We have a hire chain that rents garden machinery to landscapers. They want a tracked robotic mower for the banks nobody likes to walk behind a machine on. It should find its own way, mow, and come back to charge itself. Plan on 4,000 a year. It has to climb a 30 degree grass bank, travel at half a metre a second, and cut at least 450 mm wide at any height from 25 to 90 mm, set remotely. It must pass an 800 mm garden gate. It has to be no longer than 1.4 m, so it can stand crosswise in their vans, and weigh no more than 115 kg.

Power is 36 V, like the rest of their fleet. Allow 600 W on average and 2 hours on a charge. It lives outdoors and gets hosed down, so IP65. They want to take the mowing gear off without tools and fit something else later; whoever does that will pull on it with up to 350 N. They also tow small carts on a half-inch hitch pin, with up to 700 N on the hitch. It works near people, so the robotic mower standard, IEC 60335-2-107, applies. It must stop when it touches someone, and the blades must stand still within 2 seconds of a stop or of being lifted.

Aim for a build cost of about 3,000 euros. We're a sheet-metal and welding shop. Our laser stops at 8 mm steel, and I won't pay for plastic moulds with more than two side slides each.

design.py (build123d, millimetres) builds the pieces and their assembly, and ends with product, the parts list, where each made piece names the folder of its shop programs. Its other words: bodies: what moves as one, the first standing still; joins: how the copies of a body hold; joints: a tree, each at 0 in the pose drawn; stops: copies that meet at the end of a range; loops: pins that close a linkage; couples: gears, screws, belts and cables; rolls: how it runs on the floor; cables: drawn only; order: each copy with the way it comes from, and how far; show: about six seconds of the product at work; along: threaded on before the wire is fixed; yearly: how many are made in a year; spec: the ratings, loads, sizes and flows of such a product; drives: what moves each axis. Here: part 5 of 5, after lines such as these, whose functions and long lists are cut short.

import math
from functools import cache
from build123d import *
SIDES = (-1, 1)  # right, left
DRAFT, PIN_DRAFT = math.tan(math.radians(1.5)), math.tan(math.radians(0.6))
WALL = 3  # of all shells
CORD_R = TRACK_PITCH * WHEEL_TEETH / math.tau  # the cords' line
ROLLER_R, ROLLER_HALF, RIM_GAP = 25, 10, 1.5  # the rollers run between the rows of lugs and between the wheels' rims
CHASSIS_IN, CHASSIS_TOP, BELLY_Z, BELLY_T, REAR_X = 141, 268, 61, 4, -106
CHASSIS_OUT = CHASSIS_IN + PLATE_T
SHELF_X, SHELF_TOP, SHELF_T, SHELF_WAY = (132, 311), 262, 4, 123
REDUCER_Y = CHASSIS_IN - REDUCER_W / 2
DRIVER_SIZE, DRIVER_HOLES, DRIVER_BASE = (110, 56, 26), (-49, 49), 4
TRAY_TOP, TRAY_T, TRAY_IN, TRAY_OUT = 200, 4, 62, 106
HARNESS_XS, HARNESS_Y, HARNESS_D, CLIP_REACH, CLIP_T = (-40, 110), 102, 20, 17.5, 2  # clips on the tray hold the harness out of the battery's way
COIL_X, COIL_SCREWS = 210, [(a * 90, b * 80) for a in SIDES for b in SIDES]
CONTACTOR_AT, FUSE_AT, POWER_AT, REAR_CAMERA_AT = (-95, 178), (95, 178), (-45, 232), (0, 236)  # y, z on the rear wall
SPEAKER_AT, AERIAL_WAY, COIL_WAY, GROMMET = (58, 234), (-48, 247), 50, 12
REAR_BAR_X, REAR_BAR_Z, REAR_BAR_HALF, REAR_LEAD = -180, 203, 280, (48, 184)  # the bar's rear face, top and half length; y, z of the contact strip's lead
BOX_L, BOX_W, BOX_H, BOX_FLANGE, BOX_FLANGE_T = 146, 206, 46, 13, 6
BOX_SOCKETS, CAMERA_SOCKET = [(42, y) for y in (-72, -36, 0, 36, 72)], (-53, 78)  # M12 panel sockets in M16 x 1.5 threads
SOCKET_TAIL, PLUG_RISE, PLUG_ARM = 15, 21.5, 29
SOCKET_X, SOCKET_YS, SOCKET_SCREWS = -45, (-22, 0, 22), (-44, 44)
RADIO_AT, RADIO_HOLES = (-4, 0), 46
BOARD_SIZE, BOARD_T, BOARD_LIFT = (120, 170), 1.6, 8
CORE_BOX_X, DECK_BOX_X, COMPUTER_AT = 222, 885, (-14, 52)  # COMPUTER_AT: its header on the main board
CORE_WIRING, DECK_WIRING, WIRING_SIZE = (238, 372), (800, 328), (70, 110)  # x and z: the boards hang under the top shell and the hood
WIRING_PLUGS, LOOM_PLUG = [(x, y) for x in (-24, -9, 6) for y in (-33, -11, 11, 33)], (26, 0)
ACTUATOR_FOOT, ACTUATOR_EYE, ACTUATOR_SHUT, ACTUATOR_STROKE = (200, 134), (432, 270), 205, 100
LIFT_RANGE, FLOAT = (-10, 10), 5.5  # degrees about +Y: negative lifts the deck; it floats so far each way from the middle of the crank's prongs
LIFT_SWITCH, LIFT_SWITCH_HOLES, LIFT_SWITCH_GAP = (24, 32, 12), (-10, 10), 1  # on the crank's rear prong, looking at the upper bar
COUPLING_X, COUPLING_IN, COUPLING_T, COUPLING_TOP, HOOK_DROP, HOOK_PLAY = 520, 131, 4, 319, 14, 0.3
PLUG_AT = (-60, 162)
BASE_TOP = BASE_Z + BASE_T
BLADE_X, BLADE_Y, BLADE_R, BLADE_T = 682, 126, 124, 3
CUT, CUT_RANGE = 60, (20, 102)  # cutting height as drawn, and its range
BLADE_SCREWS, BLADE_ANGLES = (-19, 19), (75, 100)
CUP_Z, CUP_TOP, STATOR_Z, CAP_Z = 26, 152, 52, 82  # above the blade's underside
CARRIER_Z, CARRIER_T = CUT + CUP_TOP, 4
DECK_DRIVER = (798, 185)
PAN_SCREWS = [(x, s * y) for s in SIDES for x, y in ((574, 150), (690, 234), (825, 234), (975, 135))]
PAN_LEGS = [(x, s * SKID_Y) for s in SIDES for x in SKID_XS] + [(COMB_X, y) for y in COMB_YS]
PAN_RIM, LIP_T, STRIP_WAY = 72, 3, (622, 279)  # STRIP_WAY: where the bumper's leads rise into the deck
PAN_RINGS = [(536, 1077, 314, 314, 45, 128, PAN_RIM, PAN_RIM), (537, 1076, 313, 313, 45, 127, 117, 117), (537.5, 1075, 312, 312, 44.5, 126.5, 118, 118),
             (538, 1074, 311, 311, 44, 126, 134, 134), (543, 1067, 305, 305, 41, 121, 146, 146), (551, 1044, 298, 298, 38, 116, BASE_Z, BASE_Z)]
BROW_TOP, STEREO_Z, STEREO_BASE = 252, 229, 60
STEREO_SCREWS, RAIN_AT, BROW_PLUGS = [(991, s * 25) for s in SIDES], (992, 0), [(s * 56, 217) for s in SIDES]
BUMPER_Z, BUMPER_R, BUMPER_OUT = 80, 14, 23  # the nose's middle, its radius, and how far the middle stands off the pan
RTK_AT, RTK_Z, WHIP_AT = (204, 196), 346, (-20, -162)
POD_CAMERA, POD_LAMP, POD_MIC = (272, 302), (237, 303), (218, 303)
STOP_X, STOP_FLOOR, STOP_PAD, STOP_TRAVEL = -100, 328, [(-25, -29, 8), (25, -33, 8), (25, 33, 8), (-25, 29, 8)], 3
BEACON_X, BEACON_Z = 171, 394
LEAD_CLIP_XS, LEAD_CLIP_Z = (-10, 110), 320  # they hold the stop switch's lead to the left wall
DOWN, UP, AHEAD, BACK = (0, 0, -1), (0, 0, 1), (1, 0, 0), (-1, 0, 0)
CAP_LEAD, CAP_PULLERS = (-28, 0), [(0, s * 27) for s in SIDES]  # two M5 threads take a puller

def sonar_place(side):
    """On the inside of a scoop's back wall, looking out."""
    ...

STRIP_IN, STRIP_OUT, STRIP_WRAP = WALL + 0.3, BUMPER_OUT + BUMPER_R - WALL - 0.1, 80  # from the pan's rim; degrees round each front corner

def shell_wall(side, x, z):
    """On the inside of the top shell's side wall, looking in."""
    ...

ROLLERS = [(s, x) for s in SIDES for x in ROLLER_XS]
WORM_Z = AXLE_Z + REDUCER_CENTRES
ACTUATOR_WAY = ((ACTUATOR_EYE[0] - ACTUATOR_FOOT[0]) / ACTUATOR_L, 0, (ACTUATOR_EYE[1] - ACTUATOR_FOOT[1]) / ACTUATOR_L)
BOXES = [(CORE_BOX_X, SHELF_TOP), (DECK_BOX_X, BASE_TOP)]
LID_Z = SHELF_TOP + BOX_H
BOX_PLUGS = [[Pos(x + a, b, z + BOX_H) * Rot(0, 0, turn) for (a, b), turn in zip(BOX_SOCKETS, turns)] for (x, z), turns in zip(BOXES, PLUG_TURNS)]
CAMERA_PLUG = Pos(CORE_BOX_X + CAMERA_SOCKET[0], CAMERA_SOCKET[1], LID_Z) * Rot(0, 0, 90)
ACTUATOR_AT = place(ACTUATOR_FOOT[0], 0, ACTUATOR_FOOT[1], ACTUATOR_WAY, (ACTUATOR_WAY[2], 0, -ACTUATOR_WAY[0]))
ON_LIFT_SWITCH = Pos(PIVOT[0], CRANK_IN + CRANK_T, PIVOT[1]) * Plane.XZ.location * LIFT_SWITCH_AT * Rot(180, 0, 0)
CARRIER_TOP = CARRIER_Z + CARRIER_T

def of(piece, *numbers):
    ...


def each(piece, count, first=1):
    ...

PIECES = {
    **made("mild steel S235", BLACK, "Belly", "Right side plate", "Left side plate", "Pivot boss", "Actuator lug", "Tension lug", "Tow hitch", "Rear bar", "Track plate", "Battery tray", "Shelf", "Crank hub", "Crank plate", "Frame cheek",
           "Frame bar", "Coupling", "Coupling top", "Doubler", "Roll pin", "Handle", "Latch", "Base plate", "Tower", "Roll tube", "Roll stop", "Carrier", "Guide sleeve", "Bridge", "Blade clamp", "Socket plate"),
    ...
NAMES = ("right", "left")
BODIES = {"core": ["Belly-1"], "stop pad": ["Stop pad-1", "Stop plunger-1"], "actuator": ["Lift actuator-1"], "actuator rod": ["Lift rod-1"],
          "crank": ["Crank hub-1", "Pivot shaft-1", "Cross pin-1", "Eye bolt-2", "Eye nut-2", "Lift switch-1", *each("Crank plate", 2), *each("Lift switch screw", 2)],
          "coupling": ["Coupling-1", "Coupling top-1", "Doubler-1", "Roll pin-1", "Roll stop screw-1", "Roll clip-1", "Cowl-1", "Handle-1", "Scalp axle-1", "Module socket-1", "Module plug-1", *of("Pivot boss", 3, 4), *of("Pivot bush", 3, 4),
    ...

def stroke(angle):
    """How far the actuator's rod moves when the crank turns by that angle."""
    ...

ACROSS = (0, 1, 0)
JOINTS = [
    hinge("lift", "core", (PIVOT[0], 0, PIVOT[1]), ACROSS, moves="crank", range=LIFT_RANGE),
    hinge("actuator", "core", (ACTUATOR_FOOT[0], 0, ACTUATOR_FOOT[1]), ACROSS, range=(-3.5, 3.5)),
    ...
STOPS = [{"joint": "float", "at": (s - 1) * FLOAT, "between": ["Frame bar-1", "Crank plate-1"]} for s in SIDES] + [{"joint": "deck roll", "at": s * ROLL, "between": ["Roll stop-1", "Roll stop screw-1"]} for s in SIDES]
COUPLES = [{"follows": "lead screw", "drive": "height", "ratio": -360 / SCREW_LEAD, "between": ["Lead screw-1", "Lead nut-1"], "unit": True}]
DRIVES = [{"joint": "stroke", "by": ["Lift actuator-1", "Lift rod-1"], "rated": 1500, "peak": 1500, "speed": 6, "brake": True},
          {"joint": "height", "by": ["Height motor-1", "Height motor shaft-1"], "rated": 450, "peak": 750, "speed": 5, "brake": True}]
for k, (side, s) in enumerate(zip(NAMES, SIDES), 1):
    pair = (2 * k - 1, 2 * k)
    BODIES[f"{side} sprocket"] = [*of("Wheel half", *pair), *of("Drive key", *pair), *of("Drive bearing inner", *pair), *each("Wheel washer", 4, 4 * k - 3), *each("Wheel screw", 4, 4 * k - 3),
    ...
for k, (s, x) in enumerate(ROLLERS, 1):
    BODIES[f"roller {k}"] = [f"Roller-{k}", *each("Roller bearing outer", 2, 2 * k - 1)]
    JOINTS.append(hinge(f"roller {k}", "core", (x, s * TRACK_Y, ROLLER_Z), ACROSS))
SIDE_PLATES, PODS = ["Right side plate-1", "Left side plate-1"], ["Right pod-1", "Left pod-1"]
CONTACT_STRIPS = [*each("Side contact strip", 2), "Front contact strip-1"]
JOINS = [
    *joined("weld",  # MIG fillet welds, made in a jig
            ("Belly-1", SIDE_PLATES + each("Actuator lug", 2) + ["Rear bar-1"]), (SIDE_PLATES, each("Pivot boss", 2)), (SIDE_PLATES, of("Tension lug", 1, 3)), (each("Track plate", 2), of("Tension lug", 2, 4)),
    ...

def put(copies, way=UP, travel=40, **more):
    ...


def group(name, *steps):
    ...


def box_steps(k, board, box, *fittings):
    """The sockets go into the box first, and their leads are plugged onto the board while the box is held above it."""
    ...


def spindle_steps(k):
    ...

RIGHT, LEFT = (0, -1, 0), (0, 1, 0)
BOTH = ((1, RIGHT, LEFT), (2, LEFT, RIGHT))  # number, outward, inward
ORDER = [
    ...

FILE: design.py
    put("Charging coil-1", DOWN), put(each("Coil screw", 4), DOWN, 12),
    put("Battery tray-1", UP, 210), put(each("Tray screw", 4), DOWN, 12), put("Battery pad-1", UP, 140), put(each("Harness clip", 4), UP, 30), put(each("Harness clip screw", 4), UP, 12),
    put(["Lift actuator-1", "Lift rod-1"], UP, 150), put(each("Eye bolt", 2), path=[(0, -50, 0), (0, 0, 200)]), put(each("Eye nut", 2), LEFT, 12),
    put("Aerial grommet-1", RIGHT, 8), group("shelf", put("Shelf-1"), put(each("Shelf grommet", 2), UP, 8)), put("@shelf"), *(put(each("Shelf screw", 2, 2 * k - 1), out, 12) for k, out, back in BOTH),
    group("socket plate", put("Socket plate-1"), put(each("Antenna socket", 3), DOWN, 15), put(each("Socket nut", 3), UP, 15)),
    group("main board", put("Main board-1"), put("Vision computer-1", UP, 10)),
    *box_steps(1, "@main board", "Computer box-1", put("Camera socket-1", UP, 20), put("@socket plate", UP, 15), put(each("Socket plate screw", 2), UP, 10), put("Radio-1"), put(each("Radio screw", 2), UP, 12)),
    put("Camera plug-1", UP, 12),

    group("scalp roller", put("Scalp roller-1"), *(put(f"Scalp plug-{k}", out, 15) for k, out, back in BOTH), put("Scalp axle-1", RIGHT, 270)),
    group("coupling", put("Coupling-1"), put("Coupling top-1"), put("Doubler-1", AHEAD), put("Roll pin-1", AHEAD), put("Roll stop screw-1", AHEAD, 12),
          put("@scalp roller", DOWN), *(put(f"Scalp screw-{k}", out, 15) for k, out, back in BOTH), put("Module socket-1", BACK), put(each("Module socket screw", 2), BACK, 12), put("Module plug-1", BACK, 20),
          put("Cowl-1", UP, 80), put("Handle-1"), put(each("Handle screw", 2), DOWN, 20)),
    put("@coupling", path=[(0, 0, HOOK_DROP), (150, 0, 0)]),
    *(put(f"Latch-{k}", path=[(0, 6.5 * out[1], 0), (0, 0, 130)]) for k, out, back in BOTH),
    *(put(f"Latch spacer-{k}", path=[(0, 30 * back[1], 0), (-160, 0, 0), (0, 0, 150)]) for k, out, back in BOTH),
    *(put(f"{piece}-{k}", path=[(-45, 0, 0), (0, 30 * back[1], 0), (-112, 0, 0), (0, 0, 150)]) for piece in ("Latch spring washer", "Latch bush", "Latch screw") for k, out, back in BOTH), put(each("Latch nut", 2), AHEAD, 15),

    *(group(f"pod {k}", put(PODS[k - 1]), put([f"Side camera-{k}", f"Side lamp-{k}"], (0, out[1], DRAFT), 25), put(f"RTK antenna-{k}", UP, 15), put(f"Antenna nut-{k}", DOWN, 12)) for k, out, back in BOTH),
    group("top shell", put("Top shell-1"), put("Rear trim-1", BACK, 20), put(["Right light strip-1", "Left light strip-1"], UP, 20), *(put(f"Strip lamp-{k}", back, 15) for k, out, back in BOTH),
          put(each("Lead clip", 2), RIGHT, 15), put("Hatch seal-1", UP, 15), put(["Beacon-1", "Whip antenna-1"], UP, 20), put(["Stop switch-1", "Stop plunger-1"]), put([*each("Shell nut", 2), "Antenna nut-3"], DOWN, 30), put("Stop pad-1"), put(each("Magnet", 4), UP, 30),
          put("Wiring board-1", DOWN), put(each("Wiring board screw", 4), DOWN, 12), put(["@pod 1", "@pod 2"], UP, 130), put(each("Pod screw", 4), DOWN, 70), put(each("Pod top screw", 2), UP, 25)),
    put("@top shell", UP, 130), put(each("Shell washer", 6), UP, 45), put(each("Shell screw", 6), UP, 45),
    put("Battery-1", UP, 330), put(each("Battery screw", 4), UP, 15),
    group("battery cover", put("Battery cover-1"), put(each("Magnet", 4, 5), DOWN, 10)), put("@battery cover"),

    *spindle_steps(1), *spindle_steps(2),
    group("carrier", put("Carrier-1"), put(each("Guide sleeve", 2), UP, 15), put(each("Carrier rib", 2), UP, 60), put(each("Carrier stay", 2), UP, 25), put(of("Guide bush", 1, 3), DOWN, 20), put(of("Guide bush", 2, 4), UP, 20), put(each("Cup gland", 2), UP, 12), put(each("Cup gland nut", 2), DOWN, 10),
          put(["@spindle 1", "@spindle 2"], DOWN, 20), put(each("Cup screw", 8), UP, 12), put(["Lead nut-1", "Lead screw-1"], UP, 70), put(each("Lead nut screw", 2), UP, 12)),
    group("fender", put("Blade fender-1"), *(step for k, out, back in BOTH for step in (put(each("Fender hanger", 2, 2 * k - 1), back, 20), put(each("Fender screw", 2, 2 * k - 1), out, 15)))),
    group("bridge", put("Bridge-1"), put(["Height motor-1", "Height motor shaft-1"], UP, 20), put(each("Height motor screw", 4), DOWN, 12)),
    group("deck", put("Base plate-1"), put("Tower-1"), put("Roll tube-1", BACK, 30), put("Roll stop-1", BACK, 10), put("Roll bush-1", BACK, 28), put("Roll bush-2", AHEAD, 28), put("Foot bush-1", UP, 10),
          put(each("Guide rod", 2)), put("@carrier", UP, 260), put(of("Guide screw", 1, 3), DOWN, 20),  # the carrier's bushes set the rods before their screws are tightened and the pan covers them
          put("Pan-1", DOWN, 160), put(each("Pan sleeve", len(PAN_SCREWS)), DOWN, 8), put(each("Pan screw", len(PAN_SCREWS)), DOWN, 12),
          *(put([f"Castor plate-{k}", f"Castor fork-{k}", f"Castor wheel-{k}"], DOWN, 90) for k in (1, 2)), put(each("Castor screw", 8), UP, 22),
          *(put(of("Castor nut", *range(n, 9, 2)), path=[(0, 0, -13), (0, 20 * s, 0), (0, 0, -150)]) for n, s in enumerate(SIDES, 1)),
          put(of("Motor driver", 3, 4)), put(each("Driver screw", 4, 5), UP, 12), *box_steps(2, "Module board-1", "Module box-1"),
          put("Shaft coupler-1", UP, 30), put("@bridge", UP, 20), put(of("Guide screw", 2, 4), UP, 20), put("@fender", DOWN, 220), put(each("Hanger screw", 4), UP, 20),
          *(step for k, a in ((1, BLADE_ANGLES[0]), (2, BLADE_ANGLES[1])) for step in (
              put(f"Spindle key-{k}", (math.cos(math.radians(a)), math.sin(math.radians(a)), 0), 10), put(f"Blade hub-{k}", DOWN), put(f"Blade-{k}", DOWN), put(f"Blade clamp-{k}", DOWN),
              put([f"Spindle screw-{k}", *each("Blade screw", 2, 2 * k - 1)], DOWN, 25)))),
    put("@deck", AHEAD, 120), put("Roll clip-1", AHEAD, 10),
    group("hood", put("Hood-1"), *(put(f"Sonar-{k}", tuple(-Plane(sonar_place(s)).z_dir), 8) for k, s in enumerate(SIDES, 1)), put("Hood trim-1"), put(of("Trim screw", 5, 6), DOWN, 15),
          put("Wiring board-2", DOWN, 80), put(each("Wiring board screw", 4, 5), DOWN, 12)),
    group("deck cover", put("Deck shell-1"), put("Stereo camera-1", path=[(-4, 0, 0), (0, 0, -90)]), put(each("Camera screw", 2), DOWN, 15), put(["Right headlight-1", "Left headlight-1"], BACK, 12), put("Rain sensor-1", UP, 12),
          put(["Right trim-1", "Left trim-1"], UP, 110), put(each("Trim screw", 4), DOWN, 15), put("@hood"), put(each("Hood screw", 6), DOWN, 15)),
    put("@deck cover", UP, 200), put(each("Deck shell screw", 4), DOWN, 80),
    group("bumper", put("Bumper-1"), put(CONTACT_STRIPS, DOWN, 15)), put("@bumper", DOWN, 75),
    put([*each("Skid", 2), "Comb-1"], DOWN, 30), put(each("Rim screw", len(PAN_LEGS)), DOWN, 20),
]


def cable(d, finish, *points):
    """A point: (x, y, z), or (x, y, z, direction); a name says that the points after it are on that body."""
    rows, body = [], "core"
    for p in points:
        if isinstance(p, str):
            body = p
        else:
            rows.append((body, Vector(*p[:3]), p[3:]))
    through = []
    for k, (body, at, way) in enumerate(rows):
        way = Vector(way[0]) if way else (at - rows[k - 1][1]).normalized() + (rows[k + 1][1] - at).normalized()
        through.append([body, [round(v, 1) for v in at], [round(v, 2) for v in way.normalized()]])
    return {"d": d, "finish": finish, "through": through}


def leaving(plug, way=1):
    """The end of an angled plug's arm; way -1 for a cable that ends there."""
    frame = Plane(plug)
    return *frame.from_local_coords((PLUG_ARM, 0, PLUG_RISE)), frame.x_dir * way


def clipped(side, across, up, way=AHEAD):
    """Through a side's two harness clips, so far off their middle."""
    return [(x, side * (HARNESS_Y + across), TRAY_TOP + CLIP_T + HARNESS_D / 2 + up, way) for x in HARNESS_XS[::way[0]]]


def to_plug(board, at):
    """Up into a plug of a wiring board."""
    return board[0] + at[0], -at[1], board[1] - BOARD_T, UP


def core_lead(plug, *points, d=3):
    return cable(d, SHEATH, *points, to_plug(CORE_WIRING, WIRING_PLUGS[plug]))


def deck_lead(plug, *points, d=3):
    return cable(d, SHEATH, "deck", *points, to_plug(DECK_WIRING, WIRING_PLUGS[plug]))


SHEATH, RED, SOCKETS_X = "black rubber", "red rubber", CORE_BOX_X + BOX_SOCKETS[0][0]
CORE_PLUGS, DECK_PLUGS = BOX_PLUGS
ACTUATOR_LEAD, SWITCH_LEAD = Plane(ACTUATOR_AT).from_local_coords((-38, 0, 102)), Plane(ON_LIFT_SWITCH).from_local_coords((-LIFT_SWITCH[0] / 2, 0, LIFT_SWITCH[2] / 2))
CABLES = [
    cable(8, RED, (-41, 40, 329, BACK), (-70, 52, 305), (-82, 88, 240), (-90, 92, 192, DOWN)),  # battery to main fuse
    cable(8, SHEATH, (-41, 28, 329, BACK), (-70, 12, 298), (-74, -12, 217, DOWN)),  # battery to the minus bar
    cable(8, RED, (-86, 73, 176, RIGHT), (-80, 20, 166), (-76, -20, 166), (-70, -73, 168, RIGHT)),  # main fuse to contactor
    cable(12, SHEATH, (-86, -73, 184, LEFT), (-86, -22, 184, LEFT)),  # contactor to branch fuses
    cable(8, SHEATH, (-91, -22, 210, RIGHT), (-90, -95, 211, RIGHT), (-58, -128, 216, AHEAD), (-8, -128, 218, AHEAD)),  # 25 A to the right track's driver
    cable(8, SHEATH, (-72, 22, 208, LEFT), (-70, 92, 226), (-42, 126, 222), (-8, 128, 218, AHEAD)),  # and to the left one's
    cable(12, SHEATH, (-77, -22, 208, RIGHT), (-77, -62, 209, RIGHT), *clipped(-1, -3, -2), (190, -66, 224), (262, -56, 185), (300, -56, 100), (362, -58, 100), (400, -60, 150),
          "coupling", (COUPLING_X - 70, *PLUG_AT, AHEAD)),  # 50 A to the module, with slack to draw it off
    cable(7, SHEATH, (COIL_X, COIL_WAY, BELLY_Z + 8, UP), (206, 52, 150), (175, 68, 205), *clipped(1, 0, -5, BACK), (-68, 104, 212), (-90, 108, 192, DOWN)),  # coil to the fused side
    cable(6, SHEATH, leaving(CORE_PLUGS[1]), (218, -88, 324), (178, -122, 300), (128, -118, 270), (134, -108, 232, DOWN), *clipped(-1, 6, 2, BACK), (-68, -112, 198, DOWN)),  # the main board's supply, and the contactor's coil
    cable(6, SHEATH, leaving(CORE_PLUGS[0]), (SOCKETS_X, -SHELF_WAY, 305, DOWN), (SOCKETS_X, -SHELF_WAY, 245, DOWN), (285, -100, 170), (315, -84, 105), (362, -78, 105), (400, -72, 158),
          "coupling", (COUPLING_X - 70, PLUG_AT[0] - 6, PLUG_AT[1] + 8, AHEAD)),  # supply, data and stop loop to the module's board
    cable(5, SHEATH, leaving(CORE_PLUGS[4]), (SOCKETS_X + 1.5, SHELF_WAY, 305, DOWN), (SOCKETS_X + 1.5, SHELF_WAY, 252, DOWN), (290, 90, 228), (300, 32, 236), "actuator", (*ACTUATOR_LEAD, -Vector(ACTUATOR_WAY))),
    cable(3, SHEATH, leaving(CORE_PLUGS[4]), (SOCKETS_X - 2.5, SHELF_WAY, 305, DOWN), (SOCKETS_X - 2.5, SHELF_WAY, 248, DOWN), (300, 90, 190), (360, 45, 185),
          "crank", (*SWITCH_LEAD, AHEAD)),  # the lift switch's lead shares the actuator's plug
    cable(5, SHEATH, leaving(CORE_PLUGS[3]), (222, 82, 326), (198, 122, 298), (140, 128, 276), (108, 124, 256), (78, 124, 248, BACK)),  # CAN and stop, to the left driver
    cable(5, SHEATH, (-8, 124, 244, BACK), (-50, 96, 252), (-62, 0, 258, RIGHT), (-50, -96, 252), (-8, -124, 244, AHEAD)),  # and on to the right one
    cable(8, SHEATH, leaving(CORE_PLUGS[2]), (304, 60, 320), (306, 98, 316, LEFT), (300, 124, 338, UP), (294, 98, 362, RIGHT), (286, 48, 352), (270, 16, 349), to_plug(CORE_WIRING, LOOM_PLUG)),  # the loom, with a loop to lift the shell 130 by
    cable(3, SHEATH, (*WHIP_AT, CHASSIS_TOP - 9, DOWN), (-34, -162, AERIAL_WAY[1], BACK), (AERIAL_WAY[0], -CHASSIS_OUT, AERIAL_WAY[1], LEFT), (-58, -118, 234), *clipped(-1, 1, 6), (127, -92, 245), (126, -70, 300),
          (160, -14, 340), (CORE_BOX_X + SOCKET_X, 0, LID_Z + 13, DOWN)),
    cable(3, SHEATH, (REAR_X + 12, *REAR_CAMERA_AT, AHEAD), (-62, 36, 236), (-58, 88, 216), *clipped(1, -5, 3), (127, 106, 245), (132, 120, 295), (154, 126, 326), leaving(CAMERA_PLUG, -1)),  # rear camera's coax
    cable(3, SHEATH, leaving(CAMERA_PLUG), (156, 122, 318), (127, 96, 272), (132, 60, 246), (150, 0, 244), (200, -58, 240), (272, -66, 190), (306, -68, 112), (362, -68, 114), (400, -64, 166),
          "coupling", (COUPLING_X - 70, PLUG_AT[0] + 2, PLUG_AT[1] + 9, AHEAD)),  # stereo camera's coax, to the module's plug
    core_lead(0, (STOP_X, 0, STOP_FLOOR - 30, DOWN), (-96, 24, 280), (-66, 100, 300), *((*Plane(shell_wall(1, x, LEAD_CLIP_Z)).from_local_coords((0, 0, CLIP_T + 2)), AHEAD) for x in LEAD_CLIP_XS), (160, 108, 352), (202, 44, 348)),
    core_lead(1, (BEACON_X, 0, BEACON_Z - 12, DOWN), (190, 6, 350, AHEAD)),
    core_lead(3, (REAR_X + 24, *POWER_AT, AHEAD), (-64, -66, 230), (-58, -90, 222), *clipped(-1, -4, 5.5), (127, -102, 250), (134, -124, 300), (165, -116, 352), (200, -46, 346)),
    core_lead(5, (REAR_X + 18, *SPEAKER_AT, AHEAD), (-64, 76, 236), (-58, 96, 222), *clipped(1, 2, 5), (127, 112, 250), (126, 92, 300), (150, 60, 350), (212, 22, 344)),
    core_lead(2, (REAR_BAR_X, *REAR_LEAD, AHEAD), (REAR_X, *REAR_LEAD, AHEAD), (-86, 50, 192), (-66, 74, 204), *clipped(1, -7, -1), (127, 98, 246), (126, 82, 298), (150, 50, 350), (196, 12, 338), (212, -8, 346)),  # rear contact strip
    core_lead(6, (CORE_BOX_X + RADIO_AT[0], -20, LID_Z + 18, UP)),
    cable(12, SHEATH, "coupling", (COUPLING_X + 2, *PLUG_AT, AHEAD), "deck", (570, -70, 173), (594, -122, 172), (612, -196, 172), (690, -214, 172), (755, -202, 173, AHEAD)),  # power in the deck
    cable(12, SHEATH, "deck", (775, -158, 172, LEFT), (775, 158, 172, LEFT)),  # and on to the left blade's driver
    cable(6, SHEATH, "coupling", (COUPLING_X + 2, PLUG_AT[0] - 6, PLUG_AT[1] + 7, AHEAD), "deck", (564, -74, 186), (585, -125, 188), (612, -204, 190), (760, -206, 212), (845, -120, 226), leaving(DECK_PLUGS[0], -1)),
    cable(3, SHEATH, "coupling", (COUPLING_X + 2, PLUG_AT[0] + 2, PLUG_AT[1] + 9, AHEAD), "deck", (566, -70, 193), (588, -125, 196), (614, -204, 198), (760, -210, 220), (880, -150, 236), (945, -100, 244), (965, -20, 238),
          (1000, 0, STEREO_Z + 5, AHEAD)),  # the stereo camera's coax
    cable(5, SHEATH, "deck", leaving(DECK_PLUGS[4]), (866, 100, 226), (845, 160, 216), (830, 178, 186, DOWN)),  # CAN and stop to the left blade's driver
    cable(5, SHEATH, "deck", leaving(DECK_PLUGS[3]), (868, 0, 216, RIGHT), (862, -110, 214), (845, -160, 212), (830, -178, 186, DOWN)),  # and to the right one's
    cable(5, SHEATH, "deck", leaving(DECK_PLUGS[1]), (850, -46, 244), (790, -88, 300), (715, -116, 328), (BLADE_X, -96, 332.5, LEFT)),  # height motor
    cable(8, SHEATH, "deck", leaving(DECK_PLUGS[2]), (810, 6, 228), (778, 55, 234, LEFT), (815, 92, 244, AHEAD), (852, 52, 254, RIGHT), (832, 6, 282), to_plug(DECK_WIRING, LOOM_PLUG)),  # the loom, with a loop to lift the cover 200 by
    deck_lead(6, (*RAIN_AT, BROW_TOP - 9, DOWN), (975, -8, 238, BACK), (935, -18, 272), (820, -14, 292), d=2),
    cable(5, SHEATH, (CORE_BOX_X + CAMERA_SOCKET[0], CAMERA_SOCKET[1], LID_Z - SOCKET_TAIL, DOWN), (CORE_BOX_X - 42, CAMERA_SOCKET[1] + 8, SHELF_TOP + 22.2, DOWN)),  # the four coaxes inside the box
    *(cable(6, SHEATH, body, (x + a, b, z + BOX_H - SOCKET_TAIL, DOWN), (x + a, b, z + BOARD_LIFT + BOARD_T, DOWN))
      for body, (x, z) in zip(("core", "deck"), BOXES) for a, b in BOX_SOCKETS),  # the sockets' leads; their spare length lies coiled in the box
]
for s in SIDES:
    out, back, k = (0, s, 0), (0, -s, 0), (1 - s) // 2
    sonar = Plane(sonar_place(s))
    nose_y = PAN_RINGS[0][2] + BUMPER_OUT + BUMPER_R - WALL - 2.5
    CABLES += [
        cable(8, SHEATH, (78, s * 128, 220, AHEAD), (125, s * 116, 218), (150, s * REDUCER_Y, WORM_Z + 30, DOWN)),  # track motor: phases and brake
        cable(5, SHEATH, (78, s * 124, 236, AHEAD), (180, s * 114, 228), (217, s * REDUCER_Y, WORM_Z + 25, DOWN)),  # its encoder
        cable(3, SHEATH, (RTK_AT[0], s * RTK_AT[1], RTK_Z - 12, DOWN), (212, s * 197, 304), (242, s * 186, 288), (245, s * 146, 284, back), (232, s * 118, 312), (190, s * 52, 344), (CORE_BOX_X + SOCKET_X, s * SOCKET_YS[2], LID_Z + 13, DOWN)),
        cable(3, SHEATH, (POD_CAMERA[0], s * 206, POD_CAMERA[1], back), (256, s * 146, 288, back), *(((236, -128, 322), (196, -70, 356), (190, 60, 358), (186, 118, 346)) if k else ((232, 132, 312), (188, 128, 329))), leaving(CAMERA_PLUG, -1)),  # side camera's coax
        core_lead(4 + 3 * k, (POD_LAMP[0], s * 220, POD_LAMP[1], back), (249, s * 146, 281, back), (240, s * 118, 316), (232, s * 60, 344), d=2),
        core_lead(9 + k, (285, s * 137, 348, back), (262, s * 110, 362), (248, s * 40, 346), d=2),
        cable(8, SHEATH, "deck", (790, s * DECK_DRIVER[1], BASE_TOP + DRIVER_SIZE[2], UP), (772, s * 150, 250), (730, s * 126, 296, BACK),
              "carrier", (BLADE_X, s * BLADE_Y, CARRIER_TOP + 25, DOWN), (BLADE_X, s * BLADE_Y, CARRIER_Z - 4, DOWN),
              (BLADE_X + CAP_LEAD[0], s * BLADE_Y, CUT + CAP_Z + 14, DOWN), (BLADE_X + CAP_LEAD[0], s * BLADE_Y, CUT + STATOR_Z + 23, DOWN)),  # blade motor: phases and Hall sensors
        deck_lead(8 + 3 * k, (1014, s * 100, 182, BACK), (965, s * 98, 212), (915, s * 100, 272), (830, s * 44, 296)),  # headlight
        deck_lead(4 + 3 * k, (*sonar.from_local_coords((0, 0, -12)), -sonar.z_dir), (812, s * 66, 300)),
        deck_lead(3 * k, (640, s * nose_y, 76, BACK), (STRIP_WAY[0], s * (nose_y - 28), 76, back), (STRIP_WAY[0], s * 286, 104), (STRIP_WAY[0], s * STRIP_WAY[1], 152, UP), (640, s * 238, 205), (750, s * 205, 225),
                  (786, s * 130, 262), (780, s * 56, 300), d=4),  # bumper
    ]
CORNER = (PAN_RINGS[0][1] - PAN_RINGS[0][5], PAN_RINGS[0][2] - PAN_RINGS[0][5], PAN_RINGS[0][5] + BUMPER_OUT + BUMPER_R - WALL - 2.5)
GAP = math.radians(90 - STRIP_WRAP)
CABLES.append(cable(3, SHEATH, "deck", (940, -CORNER[1] - CORNER[2], 76, AHEAD), (CORNER[0] + CORNER[2] * math.sin(GAP), -CORNER[1] - CORNER[2] * math.cos(GAP), 76, (math.cos(GAP), math.sin(GAP), 0))))  # the front strip, by way of the right one's lead

MOW = 280
MOWN = round(math.radians(MOW) * CORD_R)
ROLLING = {f"roller {k}": round(math.degrees(MOWN / ROLLER_R)) for k in range(1, len(ROLLERS) + 1)}

RAISED_DECK = stroke(LIFT_RANGE[0])

product = {
    "name": "Tracked robotic slope mower",
    "yearly": 4000,
    "pieces": PIECES,
    "bodies": BODIES,
    "joins": JOINS,
    "joints": JOINTS,
    "stops": STOPS,
    "loops": [{"between": ["actuator rod", "crank"], "at": (ACTUATOR_EYE[0], 0, ACTUATOR_EYE[1]), "axis": ACROSS}],
    "couples": COUPLES,
    "drives": DRIVES,
    "rolls": {"along": AHEAD, "wheels": [[f"{side} castor wheel", f"Castor wheel-{k}"] for k, side in enumerate(NAMES, 1)]},  # the tracks carry and drive it; only the castors are wheels on the floor
    # Battery rail: 36 V (30 to 42), held to 100 A peak in all by the controller, through the main fuse; the charging coil feeds it with 42 V, 14 A through the 20 A branch fuse.
    # Drive rail: the same, after the contactor and the branch fuses: 25 A to each track driver (11 A rated, 25 A peak, 2.5 mm2), and 50 A to the module's plug and both blade drivers (17 A rated, 70 A for seconds, 6 mm2).
    # Main board: 36 V from the contactor's fused tap, through a 6.3 A fuse and a load switch that the latching power button holds on; switched off, the whole robot and the module's plug are dead.
    #   It gives 2 A to the lift actuator and 2 A to the module's board, and makes 12 V 3 A (contactor coil, lamps, beacon, radio, cameras), 5 V 3 A (computer) and 3.3 V: 5.8 A in all.
    # Module board: 36 V, 2 A through the plug, of which the height motor takes 1.3; it makes 12 V (headlights, sonar, rain sensor, contact strips), 5 V and 3.3 V, and reads the sensors' 12 V through dividers.
    # Track motors: phases and spring brake by the 8 mm cable from their drivers, encoders by the 5 mm cable; CAN and the stop loop run from the main board to both drivers.
    # Lift actuator: H bridge on the main board, 36 V 2 A, with its end switches and feedback in one 5 mm cable. Each board has an inertial unit; their difference is the deck's pitch and roll.
    #   In work the actuator keeps the bar between the prongs, so the deck follows the ground 10 degrees up and down. The machine is nose-heavy: the deck is carried only on level ground, and stays on its castors on slopes.
    # Blade motors: phases and Hall sensors by the 8 mm cables from the deck's drivers, which brake them in 0.5 s. Height motor and its encoder: H bridge on the module board, pulsed to 24 V, 2 A.
    # Stop switch: one contact opens the stop loop, which brakes the four drivers and gates both H bridges; the other drops the contactor 2 s later, by a timer without software, once the blades stand.
    # Lift and tilt: the deck's inertial unit stops the blades when the deck is raised or tipped by hand. The lift switch lies in the module's branch of the stop loop, and opens it near the top of the float, as does pulling the plug.
    # Cameras: each by its own coax, which also feeds it, to the computer's deserialiser; the stereo camera's passes the module's plug.
    # Lamps, beacon, speaker, radio, power button and rear contact strip plug into the core's wiring board; headlights, sonar, rain sensor and bumper into the deck's. Both boards are varnished and their plugs sealed.
    # The shells only shed rain: the boxes, drivers, motors, switchgear and plugs under them are each sealed.
    "cables": CABLES,
    "order": ORDER,
    "show": [{"light": True, "seconds": 0.3},
             {"move": {"height": -25, "right blade": -360, "left blade": -360}, "seconds": 0.8},
             {"move": {"roll": MOWN, "right sprocket": MOW, "left sprocket": MOW, **ROLLING, "right blade": -2520, "left blade": -2520}, "seconds": 2.2, "steady": True},
             {"move": {"height": 42, "stroke": RAISED_DECK, "right blade": -2880, "left blade": -2880}, "seconds": 1.2},
             {"move": {"deck roll": 6}, "seconds": 0.5}, {"move": {"deck roll": -6}, "seconds": 0.6},
             {"move": {"deck roll": 0, "stroke": 0, "height": 0}, "seconds": 1}],
    "spec": {"size": (1330, 710, 510), "grams": 105400, "volts": 36, "watts": 600, "run_hours": 2, "ip": 65,
             "loads": [{"on": "Tow hitch-1", "newtons": 700, "way": BACK}, {"on": "Handle-1", "newtons": 350, "way": UP}]},  # the tracks' pull on grass; the module's weight
}
